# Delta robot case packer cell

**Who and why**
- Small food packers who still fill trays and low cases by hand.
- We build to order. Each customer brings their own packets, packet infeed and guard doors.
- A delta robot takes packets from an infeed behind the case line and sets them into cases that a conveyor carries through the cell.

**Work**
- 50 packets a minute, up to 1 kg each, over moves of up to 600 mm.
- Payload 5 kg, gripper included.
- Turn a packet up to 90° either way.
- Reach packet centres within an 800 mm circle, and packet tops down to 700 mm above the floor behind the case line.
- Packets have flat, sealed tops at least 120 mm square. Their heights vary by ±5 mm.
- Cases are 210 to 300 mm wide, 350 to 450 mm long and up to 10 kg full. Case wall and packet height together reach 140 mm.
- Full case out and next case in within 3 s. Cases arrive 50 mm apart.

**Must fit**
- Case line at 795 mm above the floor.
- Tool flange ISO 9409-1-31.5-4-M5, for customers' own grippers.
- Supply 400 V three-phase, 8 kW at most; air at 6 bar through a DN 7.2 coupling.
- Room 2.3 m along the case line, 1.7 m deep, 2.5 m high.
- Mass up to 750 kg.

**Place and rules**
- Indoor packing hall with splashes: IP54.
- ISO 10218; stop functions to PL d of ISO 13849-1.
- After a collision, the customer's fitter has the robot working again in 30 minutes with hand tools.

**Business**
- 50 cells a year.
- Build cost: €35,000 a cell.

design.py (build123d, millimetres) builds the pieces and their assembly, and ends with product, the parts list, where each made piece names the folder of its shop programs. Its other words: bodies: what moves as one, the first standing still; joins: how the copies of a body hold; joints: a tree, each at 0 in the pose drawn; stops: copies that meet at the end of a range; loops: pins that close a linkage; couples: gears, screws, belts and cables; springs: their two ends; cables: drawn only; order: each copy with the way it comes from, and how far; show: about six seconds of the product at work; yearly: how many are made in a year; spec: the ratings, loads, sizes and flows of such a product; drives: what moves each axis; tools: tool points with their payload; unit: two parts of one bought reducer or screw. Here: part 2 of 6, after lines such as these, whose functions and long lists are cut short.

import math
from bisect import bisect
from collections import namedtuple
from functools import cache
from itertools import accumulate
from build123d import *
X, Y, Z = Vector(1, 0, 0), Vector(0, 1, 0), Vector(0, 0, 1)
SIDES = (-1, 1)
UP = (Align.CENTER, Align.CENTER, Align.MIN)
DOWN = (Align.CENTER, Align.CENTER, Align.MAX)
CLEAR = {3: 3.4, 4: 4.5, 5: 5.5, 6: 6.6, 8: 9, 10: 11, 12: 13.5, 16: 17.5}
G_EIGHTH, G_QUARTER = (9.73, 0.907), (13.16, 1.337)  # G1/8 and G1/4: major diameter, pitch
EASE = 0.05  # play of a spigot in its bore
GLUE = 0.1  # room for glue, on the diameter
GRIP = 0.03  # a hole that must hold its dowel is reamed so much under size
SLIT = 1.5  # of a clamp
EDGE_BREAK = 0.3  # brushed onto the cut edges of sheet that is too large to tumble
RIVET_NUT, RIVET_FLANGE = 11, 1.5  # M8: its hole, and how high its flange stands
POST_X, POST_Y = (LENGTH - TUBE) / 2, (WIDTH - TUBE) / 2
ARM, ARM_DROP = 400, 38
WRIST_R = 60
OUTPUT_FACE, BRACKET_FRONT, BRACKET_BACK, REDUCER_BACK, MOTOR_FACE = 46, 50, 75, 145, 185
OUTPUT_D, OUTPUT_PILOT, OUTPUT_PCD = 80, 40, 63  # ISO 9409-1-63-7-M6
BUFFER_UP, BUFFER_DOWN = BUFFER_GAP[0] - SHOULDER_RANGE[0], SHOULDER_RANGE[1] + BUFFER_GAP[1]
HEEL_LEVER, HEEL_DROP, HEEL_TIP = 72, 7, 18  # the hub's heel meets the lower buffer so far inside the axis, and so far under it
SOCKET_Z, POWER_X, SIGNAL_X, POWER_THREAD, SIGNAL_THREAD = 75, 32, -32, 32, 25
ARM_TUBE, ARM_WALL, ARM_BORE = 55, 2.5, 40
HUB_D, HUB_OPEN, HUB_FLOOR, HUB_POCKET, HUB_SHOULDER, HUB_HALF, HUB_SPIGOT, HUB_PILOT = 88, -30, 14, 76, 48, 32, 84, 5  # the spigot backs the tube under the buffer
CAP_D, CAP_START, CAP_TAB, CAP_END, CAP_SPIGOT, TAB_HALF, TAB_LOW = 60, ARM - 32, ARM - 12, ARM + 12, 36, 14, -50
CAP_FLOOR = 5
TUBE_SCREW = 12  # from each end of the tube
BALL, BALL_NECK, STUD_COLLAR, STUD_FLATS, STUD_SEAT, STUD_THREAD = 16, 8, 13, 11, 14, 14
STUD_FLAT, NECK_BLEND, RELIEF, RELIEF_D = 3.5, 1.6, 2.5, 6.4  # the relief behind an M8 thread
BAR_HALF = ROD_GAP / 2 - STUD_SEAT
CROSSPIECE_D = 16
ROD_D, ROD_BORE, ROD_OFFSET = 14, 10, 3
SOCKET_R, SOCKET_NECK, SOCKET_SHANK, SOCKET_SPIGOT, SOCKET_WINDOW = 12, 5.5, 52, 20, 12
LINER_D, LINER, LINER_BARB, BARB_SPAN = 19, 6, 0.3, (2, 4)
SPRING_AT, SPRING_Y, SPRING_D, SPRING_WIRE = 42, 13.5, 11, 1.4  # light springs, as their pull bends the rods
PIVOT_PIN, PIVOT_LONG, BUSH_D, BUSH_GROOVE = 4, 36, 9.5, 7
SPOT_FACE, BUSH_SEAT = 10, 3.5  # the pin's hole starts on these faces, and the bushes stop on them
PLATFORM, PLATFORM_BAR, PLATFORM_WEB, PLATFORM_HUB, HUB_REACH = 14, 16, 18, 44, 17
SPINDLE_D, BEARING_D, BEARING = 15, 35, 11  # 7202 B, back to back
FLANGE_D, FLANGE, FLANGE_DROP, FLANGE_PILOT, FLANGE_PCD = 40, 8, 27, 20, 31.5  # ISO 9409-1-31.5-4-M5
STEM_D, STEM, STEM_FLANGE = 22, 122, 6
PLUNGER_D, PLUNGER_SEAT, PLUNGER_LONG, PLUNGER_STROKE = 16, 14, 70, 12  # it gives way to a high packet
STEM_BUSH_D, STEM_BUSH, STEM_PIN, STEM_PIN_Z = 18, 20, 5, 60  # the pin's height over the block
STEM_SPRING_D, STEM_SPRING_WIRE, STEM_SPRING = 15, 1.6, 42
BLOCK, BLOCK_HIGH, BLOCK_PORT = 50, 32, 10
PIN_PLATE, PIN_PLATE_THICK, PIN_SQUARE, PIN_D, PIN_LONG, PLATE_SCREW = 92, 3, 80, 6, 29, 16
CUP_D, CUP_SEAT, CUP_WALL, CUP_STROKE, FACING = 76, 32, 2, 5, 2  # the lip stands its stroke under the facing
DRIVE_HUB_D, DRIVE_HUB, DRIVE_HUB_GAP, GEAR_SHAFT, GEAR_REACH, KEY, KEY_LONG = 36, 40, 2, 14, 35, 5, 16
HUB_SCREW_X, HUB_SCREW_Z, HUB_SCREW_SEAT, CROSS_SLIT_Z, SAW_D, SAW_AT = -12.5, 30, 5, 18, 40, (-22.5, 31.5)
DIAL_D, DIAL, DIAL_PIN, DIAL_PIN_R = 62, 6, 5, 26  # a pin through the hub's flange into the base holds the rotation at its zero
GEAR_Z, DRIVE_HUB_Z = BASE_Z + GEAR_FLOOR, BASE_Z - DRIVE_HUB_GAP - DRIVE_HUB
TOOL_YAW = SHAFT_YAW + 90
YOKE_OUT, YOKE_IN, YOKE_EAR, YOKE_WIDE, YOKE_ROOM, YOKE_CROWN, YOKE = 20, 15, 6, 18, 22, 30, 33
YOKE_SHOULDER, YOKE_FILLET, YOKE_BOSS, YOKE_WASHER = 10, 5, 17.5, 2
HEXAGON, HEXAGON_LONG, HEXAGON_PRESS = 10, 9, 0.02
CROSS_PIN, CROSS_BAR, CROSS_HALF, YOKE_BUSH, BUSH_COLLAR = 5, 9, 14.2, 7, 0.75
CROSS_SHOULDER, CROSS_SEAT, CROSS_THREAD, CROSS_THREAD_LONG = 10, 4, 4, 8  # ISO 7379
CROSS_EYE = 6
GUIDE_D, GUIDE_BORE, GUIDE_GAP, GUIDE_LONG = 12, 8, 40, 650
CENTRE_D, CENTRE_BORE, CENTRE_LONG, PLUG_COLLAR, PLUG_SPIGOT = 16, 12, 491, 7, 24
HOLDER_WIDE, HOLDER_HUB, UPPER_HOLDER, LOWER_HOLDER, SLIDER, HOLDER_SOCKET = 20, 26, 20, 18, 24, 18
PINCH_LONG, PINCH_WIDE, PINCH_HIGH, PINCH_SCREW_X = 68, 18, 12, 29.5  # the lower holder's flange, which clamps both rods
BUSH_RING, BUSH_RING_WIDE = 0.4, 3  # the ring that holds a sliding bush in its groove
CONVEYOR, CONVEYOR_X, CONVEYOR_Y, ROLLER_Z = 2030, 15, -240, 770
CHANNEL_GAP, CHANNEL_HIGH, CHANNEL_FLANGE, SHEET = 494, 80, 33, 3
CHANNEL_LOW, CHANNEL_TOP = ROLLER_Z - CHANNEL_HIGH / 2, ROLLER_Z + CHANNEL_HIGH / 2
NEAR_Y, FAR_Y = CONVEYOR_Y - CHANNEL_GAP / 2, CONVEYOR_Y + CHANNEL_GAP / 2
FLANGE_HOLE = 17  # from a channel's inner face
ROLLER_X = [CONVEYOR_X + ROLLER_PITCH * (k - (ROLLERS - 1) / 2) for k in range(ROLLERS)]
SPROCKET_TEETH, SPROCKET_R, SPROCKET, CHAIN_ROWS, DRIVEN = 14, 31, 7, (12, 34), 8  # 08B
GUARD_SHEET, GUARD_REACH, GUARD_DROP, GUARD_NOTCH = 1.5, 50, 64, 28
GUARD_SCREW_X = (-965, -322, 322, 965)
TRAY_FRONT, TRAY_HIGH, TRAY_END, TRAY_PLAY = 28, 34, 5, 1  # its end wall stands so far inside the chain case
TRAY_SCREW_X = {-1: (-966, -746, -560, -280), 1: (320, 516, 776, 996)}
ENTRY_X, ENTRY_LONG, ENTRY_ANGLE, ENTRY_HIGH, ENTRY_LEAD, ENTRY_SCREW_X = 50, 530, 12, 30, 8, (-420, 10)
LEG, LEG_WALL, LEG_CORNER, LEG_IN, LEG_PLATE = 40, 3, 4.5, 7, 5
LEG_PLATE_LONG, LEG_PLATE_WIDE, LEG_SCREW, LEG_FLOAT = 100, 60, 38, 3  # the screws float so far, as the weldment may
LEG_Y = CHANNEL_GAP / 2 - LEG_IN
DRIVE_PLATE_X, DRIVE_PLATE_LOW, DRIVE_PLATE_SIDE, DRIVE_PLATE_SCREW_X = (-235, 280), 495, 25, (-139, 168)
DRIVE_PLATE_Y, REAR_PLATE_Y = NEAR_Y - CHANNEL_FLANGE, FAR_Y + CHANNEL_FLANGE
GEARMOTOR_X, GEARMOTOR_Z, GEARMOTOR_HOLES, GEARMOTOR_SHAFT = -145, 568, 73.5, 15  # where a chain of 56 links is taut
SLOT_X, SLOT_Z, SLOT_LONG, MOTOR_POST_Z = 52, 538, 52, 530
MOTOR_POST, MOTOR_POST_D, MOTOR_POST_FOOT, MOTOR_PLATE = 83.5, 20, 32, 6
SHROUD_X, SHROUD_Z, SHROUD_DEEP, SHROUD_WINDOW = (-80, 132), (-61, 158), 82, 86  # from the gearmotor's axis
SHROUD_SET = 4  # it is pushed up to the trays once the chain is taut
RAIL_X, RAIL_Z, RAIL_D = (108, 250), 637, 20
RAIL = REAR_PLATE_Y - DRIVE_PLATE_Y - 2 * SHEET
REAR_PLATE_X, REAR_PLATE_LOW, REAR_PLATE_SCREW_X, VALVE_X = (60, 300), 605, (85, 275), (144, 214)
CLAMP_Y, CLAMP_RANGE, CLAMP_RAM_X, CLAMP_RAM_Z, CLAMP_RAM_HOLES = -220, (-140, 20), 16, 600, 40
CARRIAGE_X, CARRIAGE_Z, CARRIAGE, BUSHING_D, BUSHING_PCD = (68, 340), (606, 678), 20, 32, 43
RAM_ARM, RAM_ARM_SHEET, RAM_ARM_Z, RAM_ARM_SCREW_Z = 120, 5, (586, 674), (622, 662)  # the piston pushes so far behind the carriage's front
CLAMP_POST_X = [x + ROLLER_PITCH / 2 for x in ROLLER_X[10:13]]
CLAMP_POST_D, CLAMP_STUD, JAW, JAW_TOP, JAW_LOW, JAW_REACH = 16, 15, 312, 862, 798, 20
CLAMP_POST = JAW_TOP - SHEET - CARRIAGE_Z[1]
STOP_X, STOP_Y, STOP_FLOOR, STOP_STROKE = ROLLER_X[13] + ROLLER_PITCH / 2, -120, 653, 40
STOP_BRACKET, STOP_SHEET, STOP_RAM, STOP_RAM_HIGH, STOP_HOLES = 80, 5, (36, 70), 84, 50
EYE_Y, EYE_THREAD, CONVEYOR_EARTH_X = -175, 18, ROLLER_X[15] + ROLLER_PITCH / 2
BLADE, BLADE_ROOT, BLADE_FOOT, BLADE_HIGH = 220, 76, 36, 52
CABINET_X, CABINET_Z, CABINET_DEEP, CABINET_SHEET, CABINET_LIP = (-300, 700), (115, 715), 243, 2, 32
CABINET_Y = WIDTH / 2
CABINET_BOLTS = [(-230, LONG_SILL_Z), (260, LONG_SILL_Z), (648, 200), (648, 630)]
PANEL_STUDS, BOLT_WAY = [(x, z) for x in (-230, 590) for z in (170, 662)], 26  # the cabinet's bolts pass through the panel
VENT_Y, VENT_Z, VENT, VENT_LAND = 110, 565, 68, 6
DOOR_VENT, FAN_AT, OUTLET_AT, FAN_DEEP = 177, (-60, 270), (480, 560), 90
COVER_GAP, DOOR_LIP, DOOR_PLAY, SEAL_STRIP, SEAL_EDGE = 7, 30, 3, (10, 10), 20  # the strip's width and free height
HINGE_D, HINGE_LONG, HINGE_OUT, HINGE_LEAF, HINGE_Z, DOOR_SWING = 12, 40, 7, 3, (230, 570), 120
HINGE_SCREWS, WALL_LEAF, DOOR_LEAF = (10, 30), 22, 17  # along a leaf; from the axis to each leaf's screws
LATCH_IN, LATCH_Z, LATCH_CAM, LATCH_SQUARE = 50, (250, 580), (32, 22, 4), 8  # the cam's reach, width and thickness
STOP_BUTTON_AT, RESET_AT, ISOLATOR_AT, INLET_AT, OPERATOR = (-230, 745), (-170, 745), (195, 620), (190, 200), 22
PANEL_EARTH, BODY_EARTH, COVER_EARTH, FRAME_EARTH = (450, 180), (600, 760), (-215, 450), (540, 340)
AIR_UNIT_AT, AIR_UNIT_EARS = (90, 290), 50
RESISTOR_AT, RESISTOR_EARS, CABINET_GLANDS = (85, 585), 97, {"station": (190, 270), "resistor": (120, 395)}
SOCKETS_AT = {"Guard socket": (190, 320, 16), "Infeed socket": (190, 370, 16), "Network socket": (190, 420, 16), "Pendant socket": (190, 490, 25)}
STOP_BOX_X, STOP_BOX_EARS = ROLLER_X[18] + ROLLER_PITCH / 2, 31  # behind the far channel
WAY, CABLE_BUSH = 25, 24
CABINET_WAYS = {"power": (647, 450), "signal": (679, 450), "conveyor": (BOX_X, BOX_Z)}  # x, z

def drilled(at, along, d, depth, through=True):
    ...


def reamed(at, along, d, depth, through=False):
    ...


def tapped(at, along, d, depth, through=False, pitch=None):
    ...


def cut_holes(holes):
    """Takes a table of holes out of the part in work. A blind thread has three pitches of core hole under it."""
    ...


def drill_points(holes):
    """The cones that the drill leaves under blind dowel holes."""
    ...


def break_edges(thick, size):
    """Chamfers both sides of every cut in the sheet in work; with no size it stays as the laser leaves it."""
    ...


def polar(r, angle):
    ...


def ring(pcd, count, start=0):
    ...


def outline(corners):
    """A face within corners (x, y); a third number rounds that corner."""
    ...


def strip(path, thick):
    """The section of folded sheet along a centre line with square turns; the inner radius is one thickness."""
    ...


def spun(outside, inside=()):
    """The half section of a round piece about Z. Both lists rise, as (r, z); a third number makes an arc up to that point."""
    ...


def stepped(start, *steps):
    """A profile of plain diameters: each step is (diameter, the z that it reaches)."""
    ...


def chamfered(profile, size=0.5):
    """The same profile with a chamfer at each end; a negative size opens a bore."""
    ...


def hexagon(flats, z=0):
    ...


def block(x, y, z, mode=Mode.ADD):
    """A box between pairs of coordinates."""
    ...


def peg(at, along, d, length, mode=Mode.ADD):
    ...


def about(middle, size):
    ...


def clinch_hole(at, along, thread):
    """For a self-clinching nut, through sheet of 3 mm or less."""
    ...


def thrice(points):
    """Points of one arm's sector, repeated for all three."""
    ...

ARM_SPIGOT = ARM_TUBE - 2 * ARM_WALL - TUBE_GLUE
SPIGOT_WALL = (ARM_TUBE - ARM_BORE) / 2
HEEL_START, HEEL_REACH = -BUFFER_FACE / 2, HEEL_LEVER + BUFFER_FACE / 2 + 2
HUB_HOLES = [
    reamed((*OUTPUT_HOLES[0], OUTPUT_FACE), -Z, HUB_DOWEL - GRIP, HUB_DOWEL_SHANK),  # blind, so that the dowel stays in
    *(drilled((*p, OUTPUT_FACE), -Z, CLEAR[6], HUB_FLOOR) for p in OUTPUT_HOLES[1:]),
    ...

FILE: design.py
@cache
def make_arm_hub():
    with BuildPart() as hub:
        with BuildSketch(Plane.XY.offset(HUB_OPEN)):
            Circle(HUB_D / 2)
            flank = math.sqrt((HUB_D / 2) ** 2 - HUB_HALF**2)
            Rectangle(HUB_SHOULDER, 2 * HUB_HALF, align=(Align.MIN, Align.CENTER))
            fillet([v for v in vertices() if abs(v.X - flank) < 0.01], 12)
        extrude(amount=OUTPUT_FACE - HUB_OPEN)
        root, tip, back = (Vector(-x, -HEEL_DROP - y).rotate(Axis.Z, BUFFER_DOWN) for x, y in ((0, 0), (HEEL_REACH, 0), (HEEL_REACH, HEEL_TIP)))
        with BuildSketch(Plane.XY.offset(HEEL_START)):  # the heel
            Circle(HUB_D / 2)
            add(outline([(root.X, root.Y), (tip.X, tip.Y, 2), (back.X, back.Y, 8), (HUB_SHOULDER, -HUB_D / 2), (HUB_SHOULDER, 0)]))
            fillet([v for v in vertices() if v.X < tip.X and abs(math.hypot(v.X, v.Y) - HUB_D / 2) < 0.01], 12)
        extrude(amount=OUTPUT_FACE - HEEL_START)
        peg((0, 0, OUTPUT_FACE), Z, OUTPUT_PILOT - EASE, HUB_PILOT)
        peg((HUB_SHOULDER, 0, 0), X, ARM_SPIGOT, HUB_SPIGOT)
        chamfer([hub.faces().sort_by(axis)[-1].edge() for axis in (Axis.X, Axis.Z)], 0.8)
        peg((0, 0, HUB_OPEN), Z, HUB_POCKET, OUTPUT_FACE - HUB_OPEN - HUB_FLOOR, Mode.SUBTRACT)
        peg((HUB_SHOULDER, 0, 0), X, ARM_BORE, HUB_SPIGOT, Mode.SUBTRACT)
        cut_holes(HUB_HOLES)
        drill_points(HUB_HOLES)
    return hub.part


ARM_TUBE_LONG = CAP_START - HUB_SHOULDER
ARM_TUBE_HOLES = [
    drilled((ARM_TUBE / 2, 0, 2 * TUBE_SCREW), -X, CLEAR[5], 5),
    *(drilled(way * (ARM_TUBE / 2) + Z * (ARM_TUBE_LONG - TUBE_SCREW), -way, CLEAR[5], 5) for way in (X, -X, Y)),
]


@cache
def make_arm_tube():
    with BuildPart() as tube:
        revolve(spun(stepped(0, (ARM_TUBE, ARM_TUBE_LONG)), stepped(0, (ARM_TUBE - 2 * ARM_WALL, ARM_TUBE_LONG))), Axis.Z)
        cut_holes(ARM_TUBE_HOLES)
    return tube.part


CAP_OUTSIDE = [*chamfered(stepped(CAP_START - CAP_SPIGOT, (ARM_SPIGOT, CAP_START)), 0.8)[:2], (ARM_SPIGOT / 2, CAP_START), *stepped(CAP_START, (CAP_D, CAP_TAB))]
CAP_HOLES = [
    reamed((TAB_HALF, -ARM_DROP, ARM), -X, CROSSPIECE_D, 2 * TAB_HALF, True),
    *(tapped(way * (ARM_SPIGOT / 2) + Z * (CAP_START - TUBE_SCREW), -way, 5, SPIGOT_WALL, True) for way in (X, -X, Y)),
]


@cache
def make_elbow_cap():
    """Z runs along the arm from the shoulder axis; Y is up."""
    with BuildPart() as cap:
        revolve(spun(CAP_OUTSIDE), Axis.Z)
        with BuildSketch(Plane.XY.offset(CAP_TAB)):
            Circle(CAP_D / 2)
            RectangleRounded(2 * TAB_HALF, -TAB_LOW, 3, align=(Align.CENTER, Align.MAX))
            fillet([v for v in vertices() if abs(abs(v.X) - TAB_HALF) < 0.01 and v.Y > -CAP_D / 2], 6.5)
        extrude(amount=CAP_END - CAP_TAB)
        peg((0, 0, CAP_START - CAP_SPIGOT), Z, ARM_BORE, CAP_END - CAP_START + CAP_SPIGOT - CAP_FLOOR, Mode.SUBTRACT)
        cut_holes(CAP_HOLES)
    return cap.part


CROSSPIECE_OUTSIDE = chamfered([*stepped(-BAR_HALF, (CROSSPIECE_D - 1, -TAB_HALF)), *stepped(-TAB_HALF + 2, (CROSSPIECE_D - EASE, TAB_HALF), (CROSSPIECE_D + 3, TAB_HALF + 3), (CROSSPIECE_D - 1, BAR_HALF))])
CROSSPIECE_HOLES = [tapped(Z * (side * BAR_HALF), -side * Z, 8, STUD_THREAD + 2) for side in SIDES]


@cache
def make_elbow_crosspiece():
    with BuildPart() as bar:
        revolve(spun(CROSSPIECE_OUTSIDE), Axis.Z)
        cut_holes(CROSSPIECE_HOLES)
    return bar.part


STUD_SHOULDER = STUD_FLAT - STUD_SEAT
STUD_SHANK = [(RELIEF_D / 2, -STUD_SEAT - STUD_THREAD), *stepped(0.8 - STUD_SEAT - STUD_THREAD, (8, -STUD_SEAT - RELIEF), (RELIEF_D, -STUD_SEAT), (STUD_COLLAR, STUD_SHOULDER))]


def stud_head(ball=BALL):
    """The neck and the ball; one radius blends the neck into the collar and into the ball."""
    blend = BALL_NECK / 2 + NECK_BLEND
    drop, share = math.sqrt((ball / 2 + NECK_BLEND) ** 2 - blend**2), ball / (ball + 2 * NECK_BLEND)
    neck = [(blend, STUD_SHOULDER), (BALL_NECK / 2, STUD_SHOULDER + NECK_BLEND, -NECK_BLEND), (BALL_NECK / 2, -drop), (blend * share, -drop * share, -NECK_BLEND)]
    return [*neck, (ball / 2, 0, ball / 2), (0, ball / 2, ball / 2)]


@cache
def make_ball_stud():
    """The ball's centre is the origin."""
    with BuildPart() as stud:
        revolve(spun(STUD_SHANK + stud_head()), Axis.Z)
        for side in SIDES:
            block((side * STUD_FLATS / 2, side * STUD_COLLAR), about(0, STUD_COLLAR), (-STUD_SEAT, STUD_SHOULDER), Mode.SUBTRACT)
    return stud.part


# ---------------------------------------------------------------- Forearm
SOCKET_ROOT = math.sqrt(SOCKET_R**2 - SOCKET_NECK**2)
SOCKET_HEAD = [(0, -SOCKET_R), (SOCKET_R, 0, SOCKET_R), (SOCKET_NECK, SOCKET_ROOT, SOCKET_R), (SOCKET_NECK, SOCKET_ROOT + 3), (ROD_D / 2, SOCKET_ROOT + 7)]
SOCKET_TAIL = [(ROD_D / 2, SOCKET_SHANK), ((ROD_BORE - GLUE) / 2, SOCKET_SHANK), ((ROD_BORE - GLUE) / 2, SOCKET_SHANK + SOCKET_SPIGOT - 0.5), ((ROD_BORE - GLUE) / 2 - 0.5, SOCKET_SHANK + SOCKET_SPIGOT)]
BARB_GROOVE_D, BARB_GROOVE = LINER_D + 2 * LINER_BARB + 0.2, (BARB_SPAN[0] - 0.2, BARB_SPAN[1] + 0.3)
SOCKET_FACE = SOCKET_R + 1  # how far along the rod the flat reaches
SOCKET_SPOTS = [drilled((-ROD_OFFSET, side * ROD_D / 2, SPRING_AT), -side * Y, SPOT_FACE, ROD_D / 2 - BUSH_SEAT, False) for side in SIDES]
SOCKET_HOLES = [reamed((-ROD_OFFSET, BUSH_SEAT, SPRING_AT), -Y, PIVOT_PIN, 2 * BUSH_SEAT, True)]


@cache
def make_rod_socket():
    """Z runs along the rod; the ball's centre lies at x = -ROD_OFFSET."""
    with BuildPart() as socket:
        revolve(spun(SOCKET_HEAD + SOCKET_TAIL), Axis.Z)
        block((-SOCKET_R - 1, -ROD_OFFSET), about(0, 2 * SOCKET_FACE), about(0, 2 * SOCKET_FACE), Mode.SUBTRACT)
        peg((-ROD_OFFSET, 0, 0), X, LINER_D, LINER, Mode.SUBTRACT)
        peg((BARB_GROOVE[0] - ROD_OFFSET, 0, 0), X, BARB_GROOVE_D, BARB_GROOVE[1] - BARB_GROOVE[0], Mode.SUBTRACT)
        peg((-ROD_OFFSET, 0, 0), X, SOCKET_WINDOW, 2 * SOCKET_R, Mode.SUBTRACT)
        cut_holes(SOCKET_SPOTS + SOCKET_HOLES)
    return socket.part


LINER_R = BALL / 2 + 0.02
LINER_SEAT, LINER_CREST = LINER_D / 2 + 0.02, LINER_D / 2 + 0.02 + LINER_BARB
LINER_OUTSIDE = [(LINER_SEAT, 0), (LINER_SEAT, BARB_SPAN[0]), (LINER_CREST, BARB_SPAN[0] + 0.3), (LINER_CREST, BARB_SPAN[0] + 0.8), (LINER_SEAT, BARB_SPAN[1]), (LINER_SEAT, LINER - 0.5), (LINER_D / 2 - 0.4, LINER)]
LINER_INSIDE = [(LINER_R, 0), (math.sqrt(LINER_R**2 - (LINER - 0.4) ** 2), LINER - 0.4, LINER_R), (math.sqrt(LINER_R**2 - (LINER - 0.4) ** 2), LINER)]


@cache
def make_socket_liner():
    """It snaps into its socket; a worn one is pushed out through the window."""
    with BuildPart() as liner:
        revolve(spun(LINER_OUTSIDE, LINER_INSIDE), Axis.Z)
    return liner.part


BUSH_OUTSIDE = stepped(BUSH_SEAT, (BUSH_D, SPRING_Y - 1), (BUSH_GROOVE, SPRING_Y + 1), (BUSH_D, PIVOT_LONG / 2 - 1))
BUSH_BORE = PIVOT_PIN - EASE


@cache
def make_spring_bush():
    with BuildPart() as bush:
        revolve(spun(BUSH_OUTSIDE, stepped(BUSH_SEAT, (BUSH_BORE, PIVOT_LONG / 2 - 1))), Axis.Z)
    return bush.part


# ---------------------------------------------------------------- Platform and gripper
PLATFORM_HOLES = [tapped(Vector(WRIST_R, side * BAR_HALF).rotate(Axis.Z, 120 * k), (-side * Y).rotate(Axis.Z, 120 * k), 8, STUD_THREAD + 2) for k in range(3) for side in SIDES]
PLATFORM_BORE, BEARING_SEAT = BEARING_D - 5, BEARING_D - 0.02  # N7


@cache
def make_platform():
    near, far, web = WRIST_R - PLATFORM_BAR / 2, WRIST_R + PLATFORM_BAR / 2, PLATFORM_WEB / 2
    root = (*polar(PLATFORM_HUB / 2 + 1.5, -60), 20)
    with BuildPart() as platform:
        arm = [(near - 14, -web, 20), (near, -web, 8), (near, -BAR_HALF, 1), (far, -BAR_HALF, 1)]
        extrude(Plane.XY.offset(-PLATFORM / 2) * outline(thrice([root] + arm + [(x, -y, *r) for x, y, *r in arm[::-1]])), PLATFORM, dir=Z)
        Cylinder(PLATFORM_HUB / 2, 2 * HUB_REACH)
        seats = stepped(-HUB_REACH, (BEARING_SEAT, BEARING - HUB_REACH), (PLATFORM_BORE, HUB_REACH - BEARING), (BEARING_SEAT, HUB_REACH))
        revolve(spun(chamfered(seats, -0.5)), Axis.Z, mode=Mode.SUBTRACT)
        cut_holes(PLATFORM_HOLES)
    return platform.part


STUB_D = 12  # turned before its hexagon is milled


def stub(z, way=1):
    """The hexagon that a yoke is pressed onto, so that it has no play."""
    extrude(hexagon(HEXAGON + HEXAGON_PRESS, z), HEXAGON_LONG, dir=Z * way)


def stub_thread(z, way=1):
    return tapped(Z * (z + way * HEXAGON_LONG), -way * Z, 5, 11)


SPINDLE_TOP = HUB_REACH - 0.3
SPINDLE_OUTSIDE = [*chamfered(stepped(-FLANGE_DROP, (FLANGE_D, FLANGE - FLANGE_DROP))), *stepped(FLANGE - FLANGE_DROP, (SPINDLE_D + 4, -HUB_REACH), (SPINDLE_D, SPINDLE_TOP - 0.5)), (SPINDLE_D / 2 - 0.5, SPINDLE_TOP)]
FLANGE_SCREWS, FLANGE_DOWEL = ring(FLANGE_PCD, 4), polar(FLANGE_PCD / 2, 45)
SPINDLE_HOLES = [*(tapped((*p, -FLANGE_DROP), Z, 5, FLANGE, True) for p in FLANGE_SCREWS), reamed((*FLANGE_DOWEL, -FLANGE_DROP), Z, 5, FLANGE, True), stub_thread(SPINDLE_TOP)]
FLANGE_RECESS = 4


@cache
def make_tool_spindle():
    with BuildPart() as spindle:
        revolve(spun(SPINDLE_OUTSIDE), Axis.Z)
        stub(SPINDLE_TOP)
        peg((0, 0, -FLANGE_DROP), Z, FLANGE_PILOT, FLANGE_RECESS, Mode.SUBTRACT)
        cut_holes(SPINDLE_HOLES)
    return spindle.part


SPACER_OUTSIDE = stepped(BEARING - HUB_REACH, (SPINDLE_D + 4, HUB_REACH - BEARING))
SPACER_INSIDE = stepped(BEARING - HUB_REACH, (SPINDLE_D + 0.2, HUB_REACH - BEARING))


@cache
def make_bearing_spacer():
    """It is ground 0 to 0.005 shorter than the web between the seats of its own platform, so that the matched bearings keep their preload."""
    with BuildPart() as spacer:
        revolve(spun(SPACER_OUTSIDE, SPACER_INSIDE), Axis.Z)
    return spacer.part


STEM_END, STEM_ROOF = PLUNGER_STROKE - STEM, PLUNGER_LONG + STEM_SPRING - STEM
STEM_OUTSIDE = chamfered(stepped(STEM_END, (STEM_D, -STEM_FLANGE), (FLANGE_D, 0), (FLANGE_PILOT - EASE, FLANGE_RECESS - 1)))
STEM_INSIDE = [(STEM_BUSH_D / 2 + 0.5, STEM_END), *stepped(STEM_END + 0.5, (STEM_BUSH_D, STEM_END + 2 * STEM_BUSH), (PLUNGER_D + 0.5, STEM_ROOF))]
STEM_PIN_WAY = Y.rotate(Axis.Z, -TOOL_YAW)
STEM_HOLES = [
    *(drilled((*p, 0), -Z, CLEAR[5], STEM_FLANGE) for p in FLANGE_SCREWS),
    reamed((*FLANGE_DOWEL, 0), -Z, 5 - GRIP, STEM_FLANGE, True),
    reamed(STEM_PIN_WAY * (STEM_D / 2) + Z * (STEM_PIN_Z - STEM), -STEM_PIN_WAY, STEM_PIN - GRIP, STEM_D, True),
]


@cache
def make_gripper_stem():
    """It guides the plunger in two bushes, and its spring above them."""
    with BuildPart() as stem:
        revolve(spun(STEM_OUTSIDE), Axis.Z)
        revolve(spun(STEM_INSIDE), Axis.Z, mode=Mode.SUBTRACT)
        cut_holes(STEM_HOLES)
    return stem.part


PLUNGER_OUTSIDE = chamfered(stepped(-PLUNGER_SEAT, (PLUNGER_D - EASE, 0), (PLUNGER_D, PLUNGER_LONG)))
PLUNGER_SLOT = STEM_PIN + EASE
PLUNGER_SLOT_Z = (STEM_PIN_Z - PLUNGER_STROKE - 1, STEM_PIN_Z - EASE / 2)
PLUNGER_HOLES = [tapped((0, PLUNGER_D / 2, -PLUNGER_SEAT / 2), -Y, 5, PLUNGER_D, True)]


@cache
def make_gripper_plunger():
    """It stands in the block, whose top is at z = 0. It hangs by its slot on the stem's pin, which turns it."""
    with BuildPart() as plunger:
        revolve(spun(PLUNGER_OUTSIDE), Axis.Z)
        with BuildSketch(Plane.XZ), Locations((0, sum(PLUNGER_SLOT_Z) / 2)):
            SlotCenterToCenter(PLUNGER_SLOT_Z[1] - PLUNGER_SLOT_Z[0], PLUNGER_SLOT, rotation=90)
        extrude(amount=PLUNGER_D, both=True, mode=Mode.SUBTRACT)
        cut_holes(PLUNGER_HOLES)
    return plunger.part


PLATE_SCREWS = [(side * PLATE_SCREW, -side * PLATE_SCREW) for side in SIDES]
BLOCK_HOLES = [
    tapped((0, 0, 0), Z, G_EIGHTH[0], 9, pitch=G_EIGHTH[1]),
    *(tapped((*p, 0), Z, 4, 9) for p in PLATE_SCREWS),
    drilled((BLOCK / 2, 0, BLOCK_PORT), -X, 4.2, BLOCK / 2),
    tapped((BLOCK / 2, 0, BLOCK_PORT), -X, 5, 7),
    drilled((0, BLOCK / 2, BLOCK_HIGH - PLUNGER_SEAT / 2), -Y, CLEAR[5], BLOCK / 2),
]


@cache
def make_vacuum_block():
    with BuildPart() as body:
        with BuildSketch():
            RectangleRounded(BLOCK, BLOCK, 2)
        extrude(amount=BLOCK_HIGH)
        peg((0, 0, BLOCK_HIGH), -Z, PLUNGER_D, PLUNGER_SEAT + 1, Mode.SUBTRACT)
        cut_holes(BLOCK_HOLES)
    return body.part


PILLARS = [(a * PIN_SQUARE / 2, b * PIN_SQUARE / 2) for a in SIDES for b in SIDES]
CUP_WAY = CUP_D + 4
PIN_PLATE_HOLES = [*(drilled((*p, 0), -Z, CLEAR[3], PIN_PLATE_THICK) for p in PILLARS), *(drilled((*p, 0), -Z, CLEAR[4], PIN_PLATE_THICK) for p in PLATE_SCREWS)]
PACKET_PLATE_HOLES = [tapped((*p, 0), -Z, 3, PIN_PLATE_THICK, True) for p in PILLARS]


def gripper_plate(opening, holes):
    with BuildPart() as plate:
        with BuildSketch():
            RectangleRounded(PIN_PLATE, PIN_PLATE, 6)
            Circle(opening / 2, mode=Mode.SUBTRACT)
        extrude(amount=-PIN_PLATE_THICK)
        cut_holes(holes)
    return plate.part


@cache
def make_pin_plate():
    return gripper_plate(24, PIN_PLATE_HOLES)


@cache
def make_packet_plate():
    """The cup draws a packet up against it, so that it can't swing."""
    return gripper_plate(CUP_WAY, PACKET_PLATE_HOLES)


@cache
def make_packet_facing():
    """Its friction carries a packet sideways."""
    with BuildPart() as sheet:
        with BuildSketch():
            RectangleRounded(PIN_PLATE, PIN_PLATE, 6)
            Circle(CUP_WAY / 2, mode=Mode.SUBTRACT)
        extrude(amount=FACING)
    return sheet.part


PILLAR_OUTSIDE = chamfered(stepped(-PIN_LONG, (PIN_D, 0)), 0.3)
PILLAR_HOLES = [drilled((0, 0, 0), -Z, 3.2, PIN_LONG)]


@cache
def make_gripper_pillar():
    with BuildPart() as pillar:
        revolve(spun(PILLAR_OUTSIDE), Axis.Z)
        cut_holes(PILLAR_HOLES)
    return pillar.part


# ---------------------------------------------------------------- Telescopic shaft
YOKE_HOLES = [reamed((YOKE_OUT, 0, 0), -X, YOKE_BUSH, 2 * YOKE_OUT, True)]


def yoke_flank():
    half = [(YOKE_EAR, -YOKE_EAR, YOKE_EAR - 0.5), (YOKE_EAR, YOKE_EAR, 20), (YOKE_WIDE / 2, YOKE_ROOM), (YOKE_WIDE / 2, YOKE)]
    return outline(half + [(-y, *rest) for y, *rest in half[::-1]])


@cache
def make_yoke():
    """The cross's centre is the origin, the ears lie on X, and the crown is toward +Z."""
    with BuildPart() as yoke:
        half = [(YOKE_IN, YOKE_ROOM, YOKE_FILLET), (YOKE_IN, -YOKE_EAR), (YOKE_OUT, -YOKE_EAR), (YOKE_OUT, YOKE_CROWN, YOKE_SHOULDER)]
        extrude(Plane.XZ * outline(half + [(-x, *rest) for x, *rest in half[::-1]]), YOKE_WIDE / 2, both=True)
        extrude(Plane.YZ * yoke_flank(), YOKE_OUT + 1, both=True, mode=Mode.INTERSECT)
        peg((0, 0, YOKE_CROWN), Z, YOKE_BOSS, YOKE - YOKE_CROWN)
        extrude(hexagon(HEXAGON, YOKE_ROOM), YOKE - YOKE_ROOM, mode=Mode.SUBTRACT)
        with Locations((0, 0, YOKE)):
            Cone(HEXAGON / 2, STUB_D / 2, (STUB_D - HEXAGON) / 2, align=DOWN, mode=Mode.SUBTRACT)
        cut_holes(YOKE_HOLES)
    return yoke.part


CROSS_WAYS = (X, Y, -X, -Y)
CROSS_SEATS = [drilled(way * CROSS_HALF, -way, CROSS_PIN, CROSS_SEAT, False) for way in CROSS_WAYS]
CROSS_THREADS = [tapped(way * (CROSS_HALF - CROSS_SEAT), -way, CROSS_THREAD, CROSS_THREAD_LONG + 0.4, True) for way in CROSS_WAYS]
CROSS_HOLES = [drilled(Z * CROSS_BAR / 2, -Z, CROSS_EYE, CROSS_BAR)]


@cache
def make_joint_cross():
    """Each of its four pins is a shoulder screw, which is drawn home into a close seat. The threads run out into the eye."""
    with BuildPart() as cross:
        with BuildSketch():
            Rectangle(2 * CROSS_HALF, CROSS_BAR)
            Rectangle(CROSS_BAR, 2 * CROSS_HALF)
            fillet([v for v in vertices() if max(abs(v.X), abs(v.Y)) < CROSS_BAR], 3.5)
        extrude(amount=CROSS_BAR / 2, both=True)
        cut_holes(CROSS_HOLES + CROSS_SEATS + CROSS_THREADS)
    return cross.part


def holder_face(z=0):
    with BuildSketch(Plane.XY.offset(z), mode=Mode.PRIVATE) as face:
        SlotCenterToCenter(GUIDE_GAP, HOLDER_WIDE)
        Circle(HOLDER_HUB / 2)
        fillet([v for v in vertices() if 1 < abs(v.X) < HOLDER_HUB / 2 and abs(v.Y) > 1], 6)
    return face.sketch


GUIDE_GROOVE, CENTRE_GROOVE = (d + 2 + 2 * (BUSH_RING + 0.1) for d in (GUIDE_D, CENTRE_D))
GUIDES = [(side * GUIDE_GAP / 2, 0) for side in SIDES]
UPPER_HOLDER_HOLES = [*(reamed((*p, UPPER_HOLDER), -Z, GUIDE_D + GLUE, UPPER_HOLDER, True) for p in GUIDES), stub_thread(UPPER_HOLDER)]
LOWER_HOLDER_HOLES = [*(reamed((*p, PINCH_HIGH), -Z, GUIDE_D, PINCH_HIGH, True) for p in GUIDES), reamed((0, 0, LOWER_HOLDER), -Z, CENTRE_D + 2, LOWER_HOLDER, True)]
PINCH_WAYS = [drilled((side * PINCH_SCREW_X, PINCH_WIDE / 2, PINCH_HIGH / 2), -Y, CLEAR[4], PINCH_WIDE / 2) for side in SIDES]
PINCH_THREADS = [tapped((side * PINCH_SCREW_X, -SLIT / 2, PINCH_HIGH / 2), -Y, 4, (PINCH_WIDE - SLIT) / 2, True) for side in SIDES]
SLIDER_HOLES = [*(reamed((*p, SLIDER), -Z, GUIDE_D + 2, SLIDER, True) for p in GUIDES), reamed((0, 0, SLIDER), -Z, CENTRE_D + GLUE, SLIDER, True)]


@cache
def make_upper_holder():
    with BuildPart() as holder:
        extrude(holder_face(), UPPER_HOLDER)
        stub(UPPER_HOLDER)
        cut_holes(UPPER_HOLDER_HOLES)
    return holder.part


@cache
def make_lower_holder():
    """With its two screws slack it comes off the rods, and the slider after it, for new bushes."""
    with BuildPart() as holder:
        with BuildSketch():
            RectangleRounded(PINCH_LONG, PINCH_WIDE, 1)
            Circle(HOLDER_HUB / 2)
            fillet([v for v in vertices() if 1 < abs(v.X) < HOLDER_HUB / 2 and abs(v.Y) > 1], 6)
        extrude(amount=PINCH_HIGH)
        Cylinder(HOLDER_HUB / 2, LOWER_HOLDER, align=UP)
        for side in SIDES:
            block((side * GUIDE_GAP / 2, side * PINCH_LONG), about(0, SLIT), (0, PINCH_HIGH), Mode.SUBTRACT)
        cut_holes(LOWER_HOLDER_HOLES + PINCH_WAYS + PINCH_THREADS)
        peg((0, 0, (LOWER_HOLDER - BUSH_RING_WIDE) / 2), Z, CENTRE_GROOVE, BUSH_RING_WIDE, Mode.SUBTRACT)
    return holder.part


@cache
def make_telescope_slider():
    with BuildPart() as slider:
        extrude(holder_face(), SLIDER)
        cut_holes(SLIDER_HOLES)
        for guide in GUIDES:
            peg((*guide, (SLIDER - BUSH_RING_WIDE) / 2), Z, GUIDE_GROOVE, BUSH_RING_WIDE, Mode.SUBTRACT)
    return slider.part


PLUG_OUTSIDE = [*stepped(-PLUG_COLLAR, (CENTRE_D, 0), (CENTRE_BORE - GLUE, PLUG_SPIGOT - 0.5)), ((CENTRE_BORE - GLUE) / 2 - 0.5, PLUG_SPIGOT)]
PLUG_HOLES = [stub_thread(-PLUG_COLLAR, -1)]


@cache
def make_tube_plug():
    with BuildPart() as plug:
        revolve(spun(PLUG_OUTSIDE), Axis.Z)
        stub(-PLUG_COLLAR, -1)
        cut_holes(PLUG_HOLES)
    return plug.part


# ---------------------------------------------------------------- Rotation drive
DRIVE_HUB_OUTSIDE = chamfered(stepped(0, (DIAL_D, DIAL), (DRIVE_HUB_D, DRIVE_HUB)))
SHAFT_END = GEAR_Z - GEAR_REACH - DRIVE_HUB_Z
DRIVE_HUB_BORE = [*stepped(SHAFT_END, (GEAR_SHAFT, DRIVE_HUB - 0.5)), (GEAR_SHAFT / 2 + 0.5, DRIVE_HUB)]
KEYWAY, KEYWAY_LONG, KEY_AT = GEAR_SHAFT / 2 + 2.3, 20, DRIVE_HUB - 11
DRIVE_HUB_HOLES = [drilled((0, 0, -HEXAGON_LONG), Z, CLEAR[5], SHAFT_END + HEXAGON_LONG), reamed((DIAL_PIN_R, 0, 0), Z, DIAL_PIN, DIAL, True)]
HUB_SCREW_HOLES = [
    drilled((HUB_SCREW_X, DRIVE_HUB_D / 2, HUB_SCREW_Z), -Y, 10, DRIVE_HUB_D / 2 - HUB_SCREW_SEAT, False),
    drilled((HUB_SCREW_X, HUB_SCREW_SEAT, HUB_SCREW_Z), -Y, CLEAR[5], HUB_SCREW_SEAT, False),
    tapped((HUB_SCREW_X, -SLIT / 2, HUB_SCREW_Z), -Y, 5, 15, True),
]


@cache
def make_drive_hub():
    """It clamps the gearbox's shaft over its key; the yoke's screw runs on into the shaft, and draws its end onto the bore's floor."""
    with BuildPart() as hub:
        revolve(spun(DRIVE_HUB_OUTSIDE), Axis.Z)
        stub(0, -1)
        revolve(spun(DRIVE_HUB_BORE), Axis.Z, mode=Mode.SUBTRACT)
        block((0, KEYWAY), about(0, KEY + EASE), (DRIVE_HUB - KEYWAY_LONG, DRIVE_HUB), Mode.SUBTRACT)
        block((-DRIVE_HUB_D, 0), about(0, 2 * DRIVE_HUB_D), (CROSS_SLIT_Z, CROSS_SLIT_Z + SLIT), Mode.SUBTRACT)
        peg((SAW_AT[0], -SLIT / 2, SAW_AT[1]), Y, SAW_D, SLIT, Mode.SUBTRACT)
        cut_holes(DRIVE_HUB_HOLES + HUB_SCREW_HOLES)
    return hub.part

# ---------------------------------------------------------------- Conveyor; its sheet pieces are drawn where they stand in the cell
CONVEYOR_ENDS = about(CONVEYOR_X, CONVEYOR)
LEG_X = [CONVEYOR_X + side * POST_X for side in SIDES]
LEG_SCREW_X = [x + side * LEG_SCREW for x in LEG_X for side in SIDES]
STOP_SCREW_X = about(STOP_X, STOP_HOLES)
NEAR_HOLE_Y, FAR_HOLE_Y = NEAR_Y - FLANGE_HOLE, FAR_Y + FLANGE_HOLE
NEAR_NUTS_M6 = [clinch_hole((x, NEAR_HOLE_Y, CHANNEL_LOW), Z, 6) for x in (*LEG_SCREW_X, *DRIVE_PLATE_SCREW_X)]
TOP_SCREW_X = [*(CONVEYOR_X + x for x in GUARD_SCREW_X), *ENTRY_SCREW_X]
NEAR_NUTS_M5 = [
    *(clinch_hole((x, NEAR_HOLE_Y, CHANNEL_TOP), -Z, 5) for x in TOP_SCREW_X),
    *(clinch_hole((x, NEAR_HOLE_Y, CHANNEL_LOW), Z, 5) for side in SIDES for x in TRAY_SCREW_X[side]),
]
FAR_NUTS_M6 = [clinch_hole((x, FAR_HOLE_Y, CHANNEL_LOW), Z, 6) for x in (*LEG_SCREW_X, *REAR_PLATE_SCREW_X, *STOP_SCREW_X)]
FAR_NUTS_M4 = [clinch_hole((x, FAR_Y + SHEET, ROLLER_Z), -Y, 4) for x in about(STOP_BOX_X, 2 * STOP_BOX_EARS)]
NEAR_CHANNEL_HOLES = [*(drilled((x, NEAR_Y, ROLLER_Z), -Y, CLEAR[8], SHEET) for x in ROLLER_X), *NEAR_NUTS_M6, *NEAR_NUTS_M5]
FAR_CHANNEL_HOLES = [*(drilled((x, FAR_Y, ROLLER_Z), Y, CLEAR[8], SHEET) for x in ROLLER_X), *FAR_NUTS_M6, *FAR_NUTS_M4, drilled((CONVEYOR_EARTH_X, FAR_Y, ROLLER_Z), Y, 4, SHEET)]


def folded(path, thick, ends):
    """Sheet that runs along X between its ends, folded to a centre line of (y, z)."""
    extrude(Plane.YZ.offset(ends[0]) * strip(path, thick), ends[1] - ends[0], dir=X)


def channel_path(face, side):
    web, tip, low, high = face + side * SHEET / 2, face + side * CHANNEL_FLANGE, CHANNEL_LOW + SHEET / 2, CHANNEL_TOP - SHEET / 2
    return [(tip, low), (web, low), (web, high), (tip, high)]


@cache
def make_near_channel(edge=EDGE_BREAK):
    with BuildPart() as channel:
        folded(channel_path(NEAR_Y, -1), SHEET, CONVEYOR_ENDS)
        break_edges(SHEET, edge)
        cut_holes(NEAR_CHANNEL_HOLES)
    return channel.part


@cache
def make_far_channel(edge=EDGE_BREAK):
    with BuildPart() as channel:
        folded(channel_path(FAR_Y, 1), SHEET, CONVEYOR_ENDS)
        break_edges(SHEET, edge)
        cut_holes(FAR_CHANNEL_HOLES)
    return channel.part


GUARD_PATH = [(DRIVE_PLATE_Y, CHANNEL_TOP + GUARD_SHEET / 2), (NEAR_Y + GUARD_REACH, CHANNEL_TOP + GUARD_SHEET / 2), (NEAR_Y + GUARD_REACH, CHANNEL_TOP - GUARD_DROP)]
GUARD_HOLES = [drilled((x, NEAR_HOLE_Y, CHANNEL_TOP), Z, 6.5, GUARD_SHEET) for x in TOP_SCREW_X]


@cache
def make_chain_guard(edge=EDGE_BREAK):
    with BuildPart() as guard:
        folded(GUARD_PATH, GUARD_SHEET, CONVEYOR_ENDS)
        with BuildSketch(Plane.XZ.offset(-NEAR_Y - GUARD_REACH)), Locations(*((x, ROLLER_Z - GUARD_NOTCH) for x in ROLLER_X)):
            SlotCenterToCenter(2 * GUARD_NOTCH, 2 * GUARD_NOTCH, rotation=90)
        extrude(amount=GUARD_SHEET, both=True, mode=Mode.SUBTRACT)
        break_edges(GUARD_SHEET, edge)
        cut_holes(GUARD_HOLES)
    return guard.part


TRAY_LOW, TRAY_LIP_Y = CHANNEL_LOW - GUARD_SHEET / 2, NEAR_Y + GUARD_REACH + GUARD_SHEET + TRAY_PLAY / 2
TRAY_PATH = [(NEAR_Y - TRAY_FRONT, TRAY_LOW), (TRAY_LIP_Y, TRAY_LOW), (TRAY_LIP_Y, CHANNEL_LOW + TRAY_HIGH)]
TRAY_HOLES = {side: [drilled((x, NEAR_HOLE_Y, CHANNEL_LOW - GUARD_SHEET), Z, 6.5, GUARD_SHEET) for x in TRAY_SCREW_X[side]] for side in SIDES}


def chain_tray(side, edge):
    """It closes the chain case from below, from the shroud to the conveyor's end, and at that end.
    Its lip laps the guard and fills the guard's notches to 3 mm round each roller."""
    start = GEARMOTOR_X + SHROUD_X[side > 0] + side * TRAY_PLAY
    wall = CONVEYOR_ENDS[side > 0] - side * (TRAY_END + GUARD_SHEET / 2)
    floor, sheet = wall - side * 2 * GUARD_SHEET, about(TRAY_LOW, GUARD_SHEET)
    with BuildPart() as tray:
        folded(TRAY_PATH, GUARD_SHEET, sorted((start, floor)))
        end = strip([(floor, TRAY_LOW), (wall, TRAY_LOW), (wall, CHANNEL_TOP - TRAY_PLAY)], GUARD_SHEET)
        extrude(Plane.XZ.offset(-NEAR_Y - TRAY_PLAY) * end, GUARD_REACH - 3 * TRAY_PLAY, dir=Y)
        with BuildSketch(Plane.XZ.offset(-TRAY_LIP_Y)), Locations(*((x, ROLLER_Z) for x in ROLLER_X)):
            Circle(GUARD_NOTCH)
        extrude(amount=GUARD_SHEET, both=True, mode=Mode.SUBTRACT)
        block(about(LEG_X[side > 0], LEG_PLATE_LONG + 2 * LEG_FLOAT), (DRIVE_PLATE_Y, CONVEYOR_Y - LEG_Y + LEG / 2 + LEG_FLOAT), sheet, Mode.SUBTRACT)
        block(DRIVE_PLATE_X, (DRIVE_PLATE_Y, NEAR_Y - SHEET + TRAY_PLAY), sheet, Mode.SUBTRACT)
        break_edges(GUARD_SHEET, edge)
        cut_holes(TRAY_HOLES[side])
    return tray.part


@cache
def make_infeed_tray(edge=EDGE_BREAK):
    return chain_tray(-1, edge)


@cache
def make_chain_tray(edge=EDGE_BREAK):
    return chain_tray(1, edge)


ENTRY_Y = CLAMP_Y + JAW_REACH + SHEET / 2 + CLAMP_RANGE[0] + ENTRY_LEAD


def on_entry(x, y):
    """A point of the cell, as the entry guide has it."""
    return tuple(Vector(x - ENTRY_X, y - ENTRY_Y).rotate(Axis.Z, -ENTRY_ANGLE))[:2]


ENTRY_HOLES = [drilled((*on_entry(x, NEAR_HOLE_Y), SHEET), -Z, d, SHEET) for x, d in (*((x, CLEAR[5]) for x in ENTRY_SCREW_X), (TOP_SCREW_X[1], 11))]


@cache
def make_entry_guide(edge=EDGE_BREAK):
    """X runs along its face. It lies on the chain guard, and leads a case from anywhere in the lane to just inside the open jaw."""
    root, start = -3 * SHEET, ENTRY_X - polar(ENTRY_LONG, ENTRY_ANGLE)[0]
    with BuildPart() as guide:
        folded([(root, SHEET / 2), (-SHEET / 2, SHEET / 2), (-SHEET / 2, ENTRY_HIGH)], SHEET, (-ENTRY_LONG, 0))
        extrude(outline([(0, root), (-ENTRY_LONG, root), (*on_entry(start, DRIVE_PLATE_Y), 5), (*on_entry(ENTRY_X, DRIVE_PLATE_Y), 5)]), SHEET, dir=Z)
        break_edges(SHEET, edge)
        cut_holes(ENTRY_HOLES)
    return guide.part


HANGER_Z = CHANNEL_LOW - SHEET / 2
CLAMP_RAM_SCREWS = [(x, CLAMP_RAM_Z) for x in about(CLAMP_RAM_X, CLAMP_RAM_HOLES)]
DRIVE_PLATE_HOLES = [
    *(drilled((x, DRIVE_PLATE_Y, RAIL_Z), Y, CLEAR[8], SHEET) for x in RAIL_X),
    *(drilled((x, DRIVE_PLATE_Y, z), Y, CLEAR[6], SHEET) for x, z in CLAMP_RAM_SCREWS),
    *(drilled((x, NEAR_HOLE_Y, CHANNEL_LOW), -Z, CLEAR[6], SHEET) for x in DRIVE_PLATE_SCREW_X),
]
DRIVE_PLATE_RELIEF = 12  # the side flanges end this far under the top


@cache
def make_drive_plate(edge=EDGE_BREAK):
    face, (left, right) = DRIVE_PLATE_Y + SHEET / 2, DRIVE_PLATE_X
    with BuildPart() as plate:
        tray = strip([(left + SHEET / 2, DRIVE_PLATE_Y + DRIVE_PLATE_SIDE), (left + SHEET / 2, face), (right - SHEET / 2, face), (right - SHEET / 2, DRIVE_PLATE_Y + DRIVE_PLATE_SIDE)], SHEET)
        extrude(Plane.XY.offset(DRIVE_PLATE_LOW) * tray, CHANNEL_LOW - DRIVE_PLATE_RELIEF - DRIVE_PLATE_LOW, dir=Z)
        folded([(face, CHANNEL_LOW - DRIVE_PLATE_RELIEF), (face, HANGER_Z), (NEAR_Y - SHEET, HANGER_Z)], SHEET, (left + 3 * SHEET, right - 3 * SHEET))
        with BuildSketch(Plane.XZ.offset(-face)), Locations(*((x, SLOT_Z) for x in about(GEARMOTOR_X, 2 * SLOT_X))):  # the chain is set in these slots
            SlotOverall(SLOT_LONG, CLEAR[6], rotation=90)
        extrude(amount=SHEET, both=True, mode=Mode.SUBTRACT)
        break_edges(SHEET, edge)
        cut_holes(DRIVE_PLATE_HOLES)
    return plate.part


REAR_PLATE_PATH = [(REAR_PLATE_Y - SHEET / 2, REAR_PLATE_LOW), (REAR_PLATE_Y - SHEET / 2, HANGER_Z), (FAR_Y + SHEET, HANGER_Z)]
VALVE_Z = 680
REAR_PLATE_HOLES = [
    *(drilled((x, REAR_PLATE_Y, RAIL_Z), -Y, CLEAR[8], SHEET) for x in RAIL_X),
    *(clinch_hole((x, REAR_PLATE_Y, VALVE_Z), -Y, 4) for x in VALVE_X),
    *(drilled((x, FAR_HOLE_Y, CHANNEL_LOW), -Z, CLEAR[6], SHEET) for x in REAR_PLATE_SCREW_X),
]


@cache
def make_rear_plate():
    with BuildPart() as plate:
        folded(REAR_PLATE_PATH, SHEET, REAR_PLATE_X)
        cut_holes(REAR_PLATE_HOLES)
    return plate.part


MOTOR_POST_OUTSIDE = chamfered([*stepped(0, (MOTOR_POST_FOOT, 6)), *stepped(18, (MOTOR_POST_D, MOTOR_POST))])
MOTOR_POST_HOLES = [tapped(Z * z, way, 6, 16) for z, way in ((0, Z), (MOTOR_POST, -Z))]


@cache
def make_motor_post():
    with BuildPart() as post:
        revolve(spun(MOTOR_POST_OUTSIDE), Axis.Z)
        cut_holes(MOTOR_POST_HOLES)
    return post.part


GEARMOTOR_SCREWS = [(a * GEARMOTOR_HOLES / 2, b * GEARMOTOR_HOLES / 2) for a in SIDES for b in SIDES]
MOTOR_PLATE_POSTS = [(side * SLOT_X, MOTOR_POST_Z - GEARMOTOR_Z) for side in SIDES]


@cache
def make_motor_plate():
    with BuildPart() as plate:
        with BuildSketch():
            RectangleRounded(2 * SLOT_X + 26, 96, 8)
            Circle(18, mode=Mode.SUBTRACT)
            with Locations(*GEARMOTOR_SCREWS, *MOTOR_PLATE_POSTS):
                Circle(CLEAR[6] / 2, mode=Mode.SUBTRACT)
        extrude(amount=MOTOR_PLATE)
    return plate.part


@cache
def make_chain_shroud(edge=EDGE_BREAK):
    """It closes in the drive chain against the drive plate, up to the trays; its back goes on as their lip does."""
    (left, right), (low, high), middle, bend = SHROUD_X, SHROUD_Z, GUARD_SHEET / 2, 2.5 * GUARD_SHEET
    with BuildPart() as shroud:
        sides = strip([(left + middle, SHROUD_DEEP), (left + middle, middle), (right - middle, middle), (right - middle, SHROUD_DEEP)], GUARD_SHEET)
        extrude(Plane.XZ.offset(-low - bend) * sides, high - low - bend, dir=Y)
        folded([(CHANNEL_LOW + TRAY_HIGH - GEARMOTOR_Z, middle), (low + middle, middle), (low + middle, SHROUD_DEEP)], GUARD_SHEET, (left + bend, right - bend))
        with BuildSketch():
            RectangleRounded(SHROUD_WINDOW, SHROUD_WINDOW + 2 * SHROUD_SET, 5)
            with Locations(*MOTOR_PLATE_POSTS):
                SlotCenterToCenter(2 * SHROUD_SET, CLEAR[6], rotation=90)
            with Locations(*((x - GEARMOTOR_X, ROLLER_Z - GEARMOTOR_Z) for x in ROLLER_X[DRIVEN - 1 : DRIVEN + 2])):
                Circle(GUARD_NOTCH)
        extrude(amount=GUARD_SHEET, mode=Mode.SUBTRACT)
        break_edges(GUARD_SHEET, edge)
    return shroud.part


RAIL_HOLES = [tapped(Z * z, way, 8, 16) for z, way in ((0, Z), (RAIL, -Z))]


@cache
def make_clamp_rod():
    with BuildPart() as rod:
        Cylinder(RAIL_D / 2, RAIL, align=UP)
        cut_holes(RAIL_HOLES)
    return rod.part


BUSHING_SCREWS = [(x + dx, RAIL_Z + dy) for x in RAIL_X for dx, dy in ring(BUSHING_PCD, 4, 45)]
CARRIAGE_HOLES = [
    *(tapped((*p, CARRIAGE), -Z, 5, CARRIAGE, True) for p in BUSHING_SCREWS),
    *(tapped((CARRIAGE_X[0], z, CARRIAGE / 2), X, 6, 14) for z in RAM_ARM_SCREW_Z),
    *(tapped((x, CARRIAGE_Z[1], CARRIAGE / 2), -Y, 8, CLAMP_STUD + 2) for x in CLAMP_POST_X),
]


@cache
def make_clamp_carriage():
    """X and Y are the cell's x and height."""
    (left, right), (low, high) = CARRIAGE_X, CARRIAGE_Z
    with BuildPart() as carriage:
        extrude(outline([(left, low, 2), (right, low, 6), (right, high, 6), (left, high, 2)]), CARRIAGE, dir=Z)
        with Locations(*((x, RAIL_Z) for x in RAIL_X)):
            Cylinder(BUSHING_D / 2, CARRIAGE, align=UP, mode=Mode.SUBTRACT)
        cut_holes(CARRIAGE_HOLES)
    return carriage.part


RAM_ARM_X, RAM_ARM_Y = CARRIAGE_X[0] - RAM_ARM_SHEET, CLAMP_Y - CARRIAGE / 2 + RAM_ARM
RAM_ARM_HOLES = [
    *(drilled((RAM_ARM_X, CLAMP_Y, z), X, CLEAR[6], RAM_ARM_SHEET) for z in RAM_ARM_SCREW_Z),
    drilled((CLAMP_RAM_X, RAM_ARM_Y, CLAMP_RAM_Z), Y, CLEAR[6], RAM_ARM_SHEET),
]


@cache
def make_piston_arm():
    """It reaches back from the carriage's end to the piston, so that the carriage can run beside the cylinder."""
    x, y = RAM_ARM_X + RAM_ARM_SHEET / 2, RAM_ARM_Y + RAM_ARM_SHEET / 2
    with BuildPart() as arm:
        path = [(x, CLAMP_Y - CARRIAGE / 2), (x, y), (CLAMP_RAM_X - 14, y)]
        extrude(Plane.XY.offset(RAM_ARM_Z[0]) * strip(path, RAM_ARM_SHEET), RAM_ARM_Z[1] - RAM_ARM_Z[0], dir=Z)
        cut_holes(RAM_ARM_HOLES)
    return arm.part


CLAMP_POST_OUTSIDE = chamfered(stepped(-CLAMP_STUD, (8, -RELIEF), (RELIEF_D, 0), (CLAMP_POST_D, CLAMP_POST)), 0.8)
CLAMP_POST_HOLES = [tapped(Z * CLAMP_POST, -Z, 6, 12), drilled((CLAMP_POST_D / 2, 0, 30), -X, 5, CLAMP_POST_D)]  # the cross hole takes a tommy bar


@cache
def make_clamp_post():
    with BuildPart() as post:
        revolve(spun(CLAMP_POST_OUTSIDE), Axis.Z)
        cut_holes(CLAMP_POST_HOLES)
    return post.part


JAW_PATH = [(CLAMP_Y - 12, JAW_TOP - SHEET / 2), (CLAMP_Y + JAW_REACH, JAW_TOP - SHEET / 2), (CLAMP_Y + JAW_REACH, JAW_LOW)]
JAW_HOLES = [drilled((x, CLAMP_Y, JAW_TOP), -Z, CLEAR[6], SHEET) for x in CLAMP_POST_X]


@cache
def make_clamp_plate(edge=EDGE_BREAK):
    with BuildPart() as plate:
        folded(JAW_PATH, SHEET, about(CLAMP_POST_X[1], JAW))
        break_edges(SHEET, edge)
        cut_holes(JAW_HOLES)
    return plate.part


STOP_LOW, STOP_WEB, STOP_TOP = (face - STOP_SHEET / 2 for face in (STOP_FLOOR, REAR_PLATE_Y, CHANNEL_LOW))
STOP_PATH = [(EYE_Y - 20, STOP_LOW), (STOP_WEB, STOP_LOW), (STOP_WEB, STOP_TOP), (FAR_Y, STOP_TOP)]
STOP_RAM_SCREWS = [(STOP_X, y) for y in about(STOP_Y, STOP_HOLES)]
STOP_BRACKET_HOLES = [
    *(drilled((x, FAR_HOLE_Y, CHANNEL_LOW), -Z, CLEAR[6], STOP_SHEET) for x in STOP_SCREW_X),
    *(drilled((x, FAR_HOLE_Y, STOP_FLOOR - STOP_SHEET), Z, 11, STOP_SHEET) for x in STOP_SCREW_X),  # the screws and their key pass through these
    *(drilled((*p, STOP_FLOOR), -Z, CLEAR[6], STOP_SHEET) for p in STOP_RAM_SCREWS),
    drilled((STOP_X, EYE_Y, STOP_FLOOR), -Z, EYE_THREAD + 0.5, STOP_SHEET),
]


@cache
def make_stop_bracket():
    with BuildPart() as bracket:
        folded(STOP_PATH, STOP_SHEET, about(STOP_X, STOP_BRACKET))
        cut_holes(STOP_BRACKET_HOLES)
    return bracket.part


BLADE_PATH = [(-BLADE_FOOT / 2, SHEET / 2), (BLADE_FOOT / 2, SHEET / 2), (BLADE_FOOT / 2, BLADE_HIGH)]
BLADE_HOLES = [drilled((x, 0, SHEET), -Z, CLEAR[6], SHEET) for x in about(0, STOP_HOLES)]


@cache
def make_stop_blade():
    with BuildPart() as blade:
        folded(BLADE_PATH, SHEET, about(0, BLADE_ROOT))
        block(about(0, BLADE), about(BLADE_FOOT / 2, SHEET), (3 * SHEET, BLADE_HIGH))
        cut_holes(BLADE_HOLES)
    return blade.part


# ---------------------------------------------------------------- Cabinet
CABINET_BACK = CABINET_Y + CABINET_DEEP
CABINET_HOLES = [
    *(drilled((x, CABINET_Y, z), Y, RIVET_NUT + 6, CABINET_SHEET) for x, z in CABINET_BOLTS),
    *(drilled((x, CABINET_Y, z), Y, CABLE_BUSH, CABINET_SHEET) for x, z in CABINET_WAYS.values()),
    *(drilled((*p, CABINET_Z[1]), -Z, d + 0.5, CABINET_SHEET) for p, d in ((STOP_BUTTON_AT, OPERATOR), (RESET_AT, 16))),
    *(drilled((x, CABINET_Y, z), Y, 6, CABINET_SHEET) for x, z in PANEL_STUDS),
    drilled((*BODY_EARTH, CABINET_Z[0]), Z, 4, CABINET_SHEET),
]
CABINET_WALLS = [(y, z) for y in (CABINET_Y + CABINET_SHEET / 2, CABINET_BACK - CABINET_SHEET / 2) for z in (CABINET_Z[0] + CABINET_SHEET / 2, CABINET_Z[1] - CABINET_SHEET / 2)]
CABINET_PATH = [(CABINET_WALLS[2][0], CABINET_Z[0] + CABINET_LIP), CABINET_WALLS[2], CABINET_WALLS[0], CABINET_WALLS[1], CABINET_WALLS[3], (CABINET_WALLS[3][0], CABINET_Z[1] - CABINET_LIP)]


@cache
def make_cabinet_body(edge=EDGE_BREAK):
    with BuildPart() as body:
        folded(CABINET_PATH, CABINET_SHEET, CABINET_X)
        break_edges(CABINET_SHEET, edge)
        cut_holes(CABINET_HOLES)
    return body.part


def vent_screws(size, at=(0, 0)):
    """Four round a large vent, two across a small one."""
    corners = [(x, y) for x in about(at[0], size + 2 * VENT_LAND) for y in about(at[1], size + 2 * VENT_LAND)]
    return corners if size > VENT else corners[::3]


HINGE_X, HINGE_Y = CABINET_X[0] - CABINET_SHEET - HINGE_OUT, CABINET_BACK + COVER_GAP + CABINET_SHEET / 2
LATCHES_AT = [(CABINET_X[1] - LATCH_IN, z) for z in LATCH_Z]
VENT_END_NUTS = vent_screws(VENT, (VENT_Y, VENT_Z))
SWITCH_END_NUTS = [
    *((x, AIR_UNIT_AT[1]) for x in about(AIR_UNIT_AT[0], 2 * AIR_UNIT_EARS)),
    *((RESISTOR_AT[0], z) for z in about(RESISTOR_AT[1], 2 * RESISTOR_EARS)),
    *((HINGE_Y - WALL_LEAF - CABINET_Y, z - along) for z in HINGE_Z for along in HINGE_SCREWS),
]
DOOR_NUTS = [*vent_screws(DOOR_VENT, FAN_AT), *vent_screws(DOOR_VENT, OUTLET_AT), *((HINGE_X + DOOR_LEAF, z + along) for z in HINGE_Z for along in HINGE_SCREWS)]
SWITCH_END_PORTS = [(*ISOLATOR_AT, OPERATOR), (*INLET_AT, POWER_THREAD), *SOCKETS_AT.values(), *((*p, 16) for p in CABINET_GLANDS.values())]
VENT_END_HOLES = [clinch_hole((*p, CABINET_SHEET), -Z, 4) for p in VENT_END_NUTS]
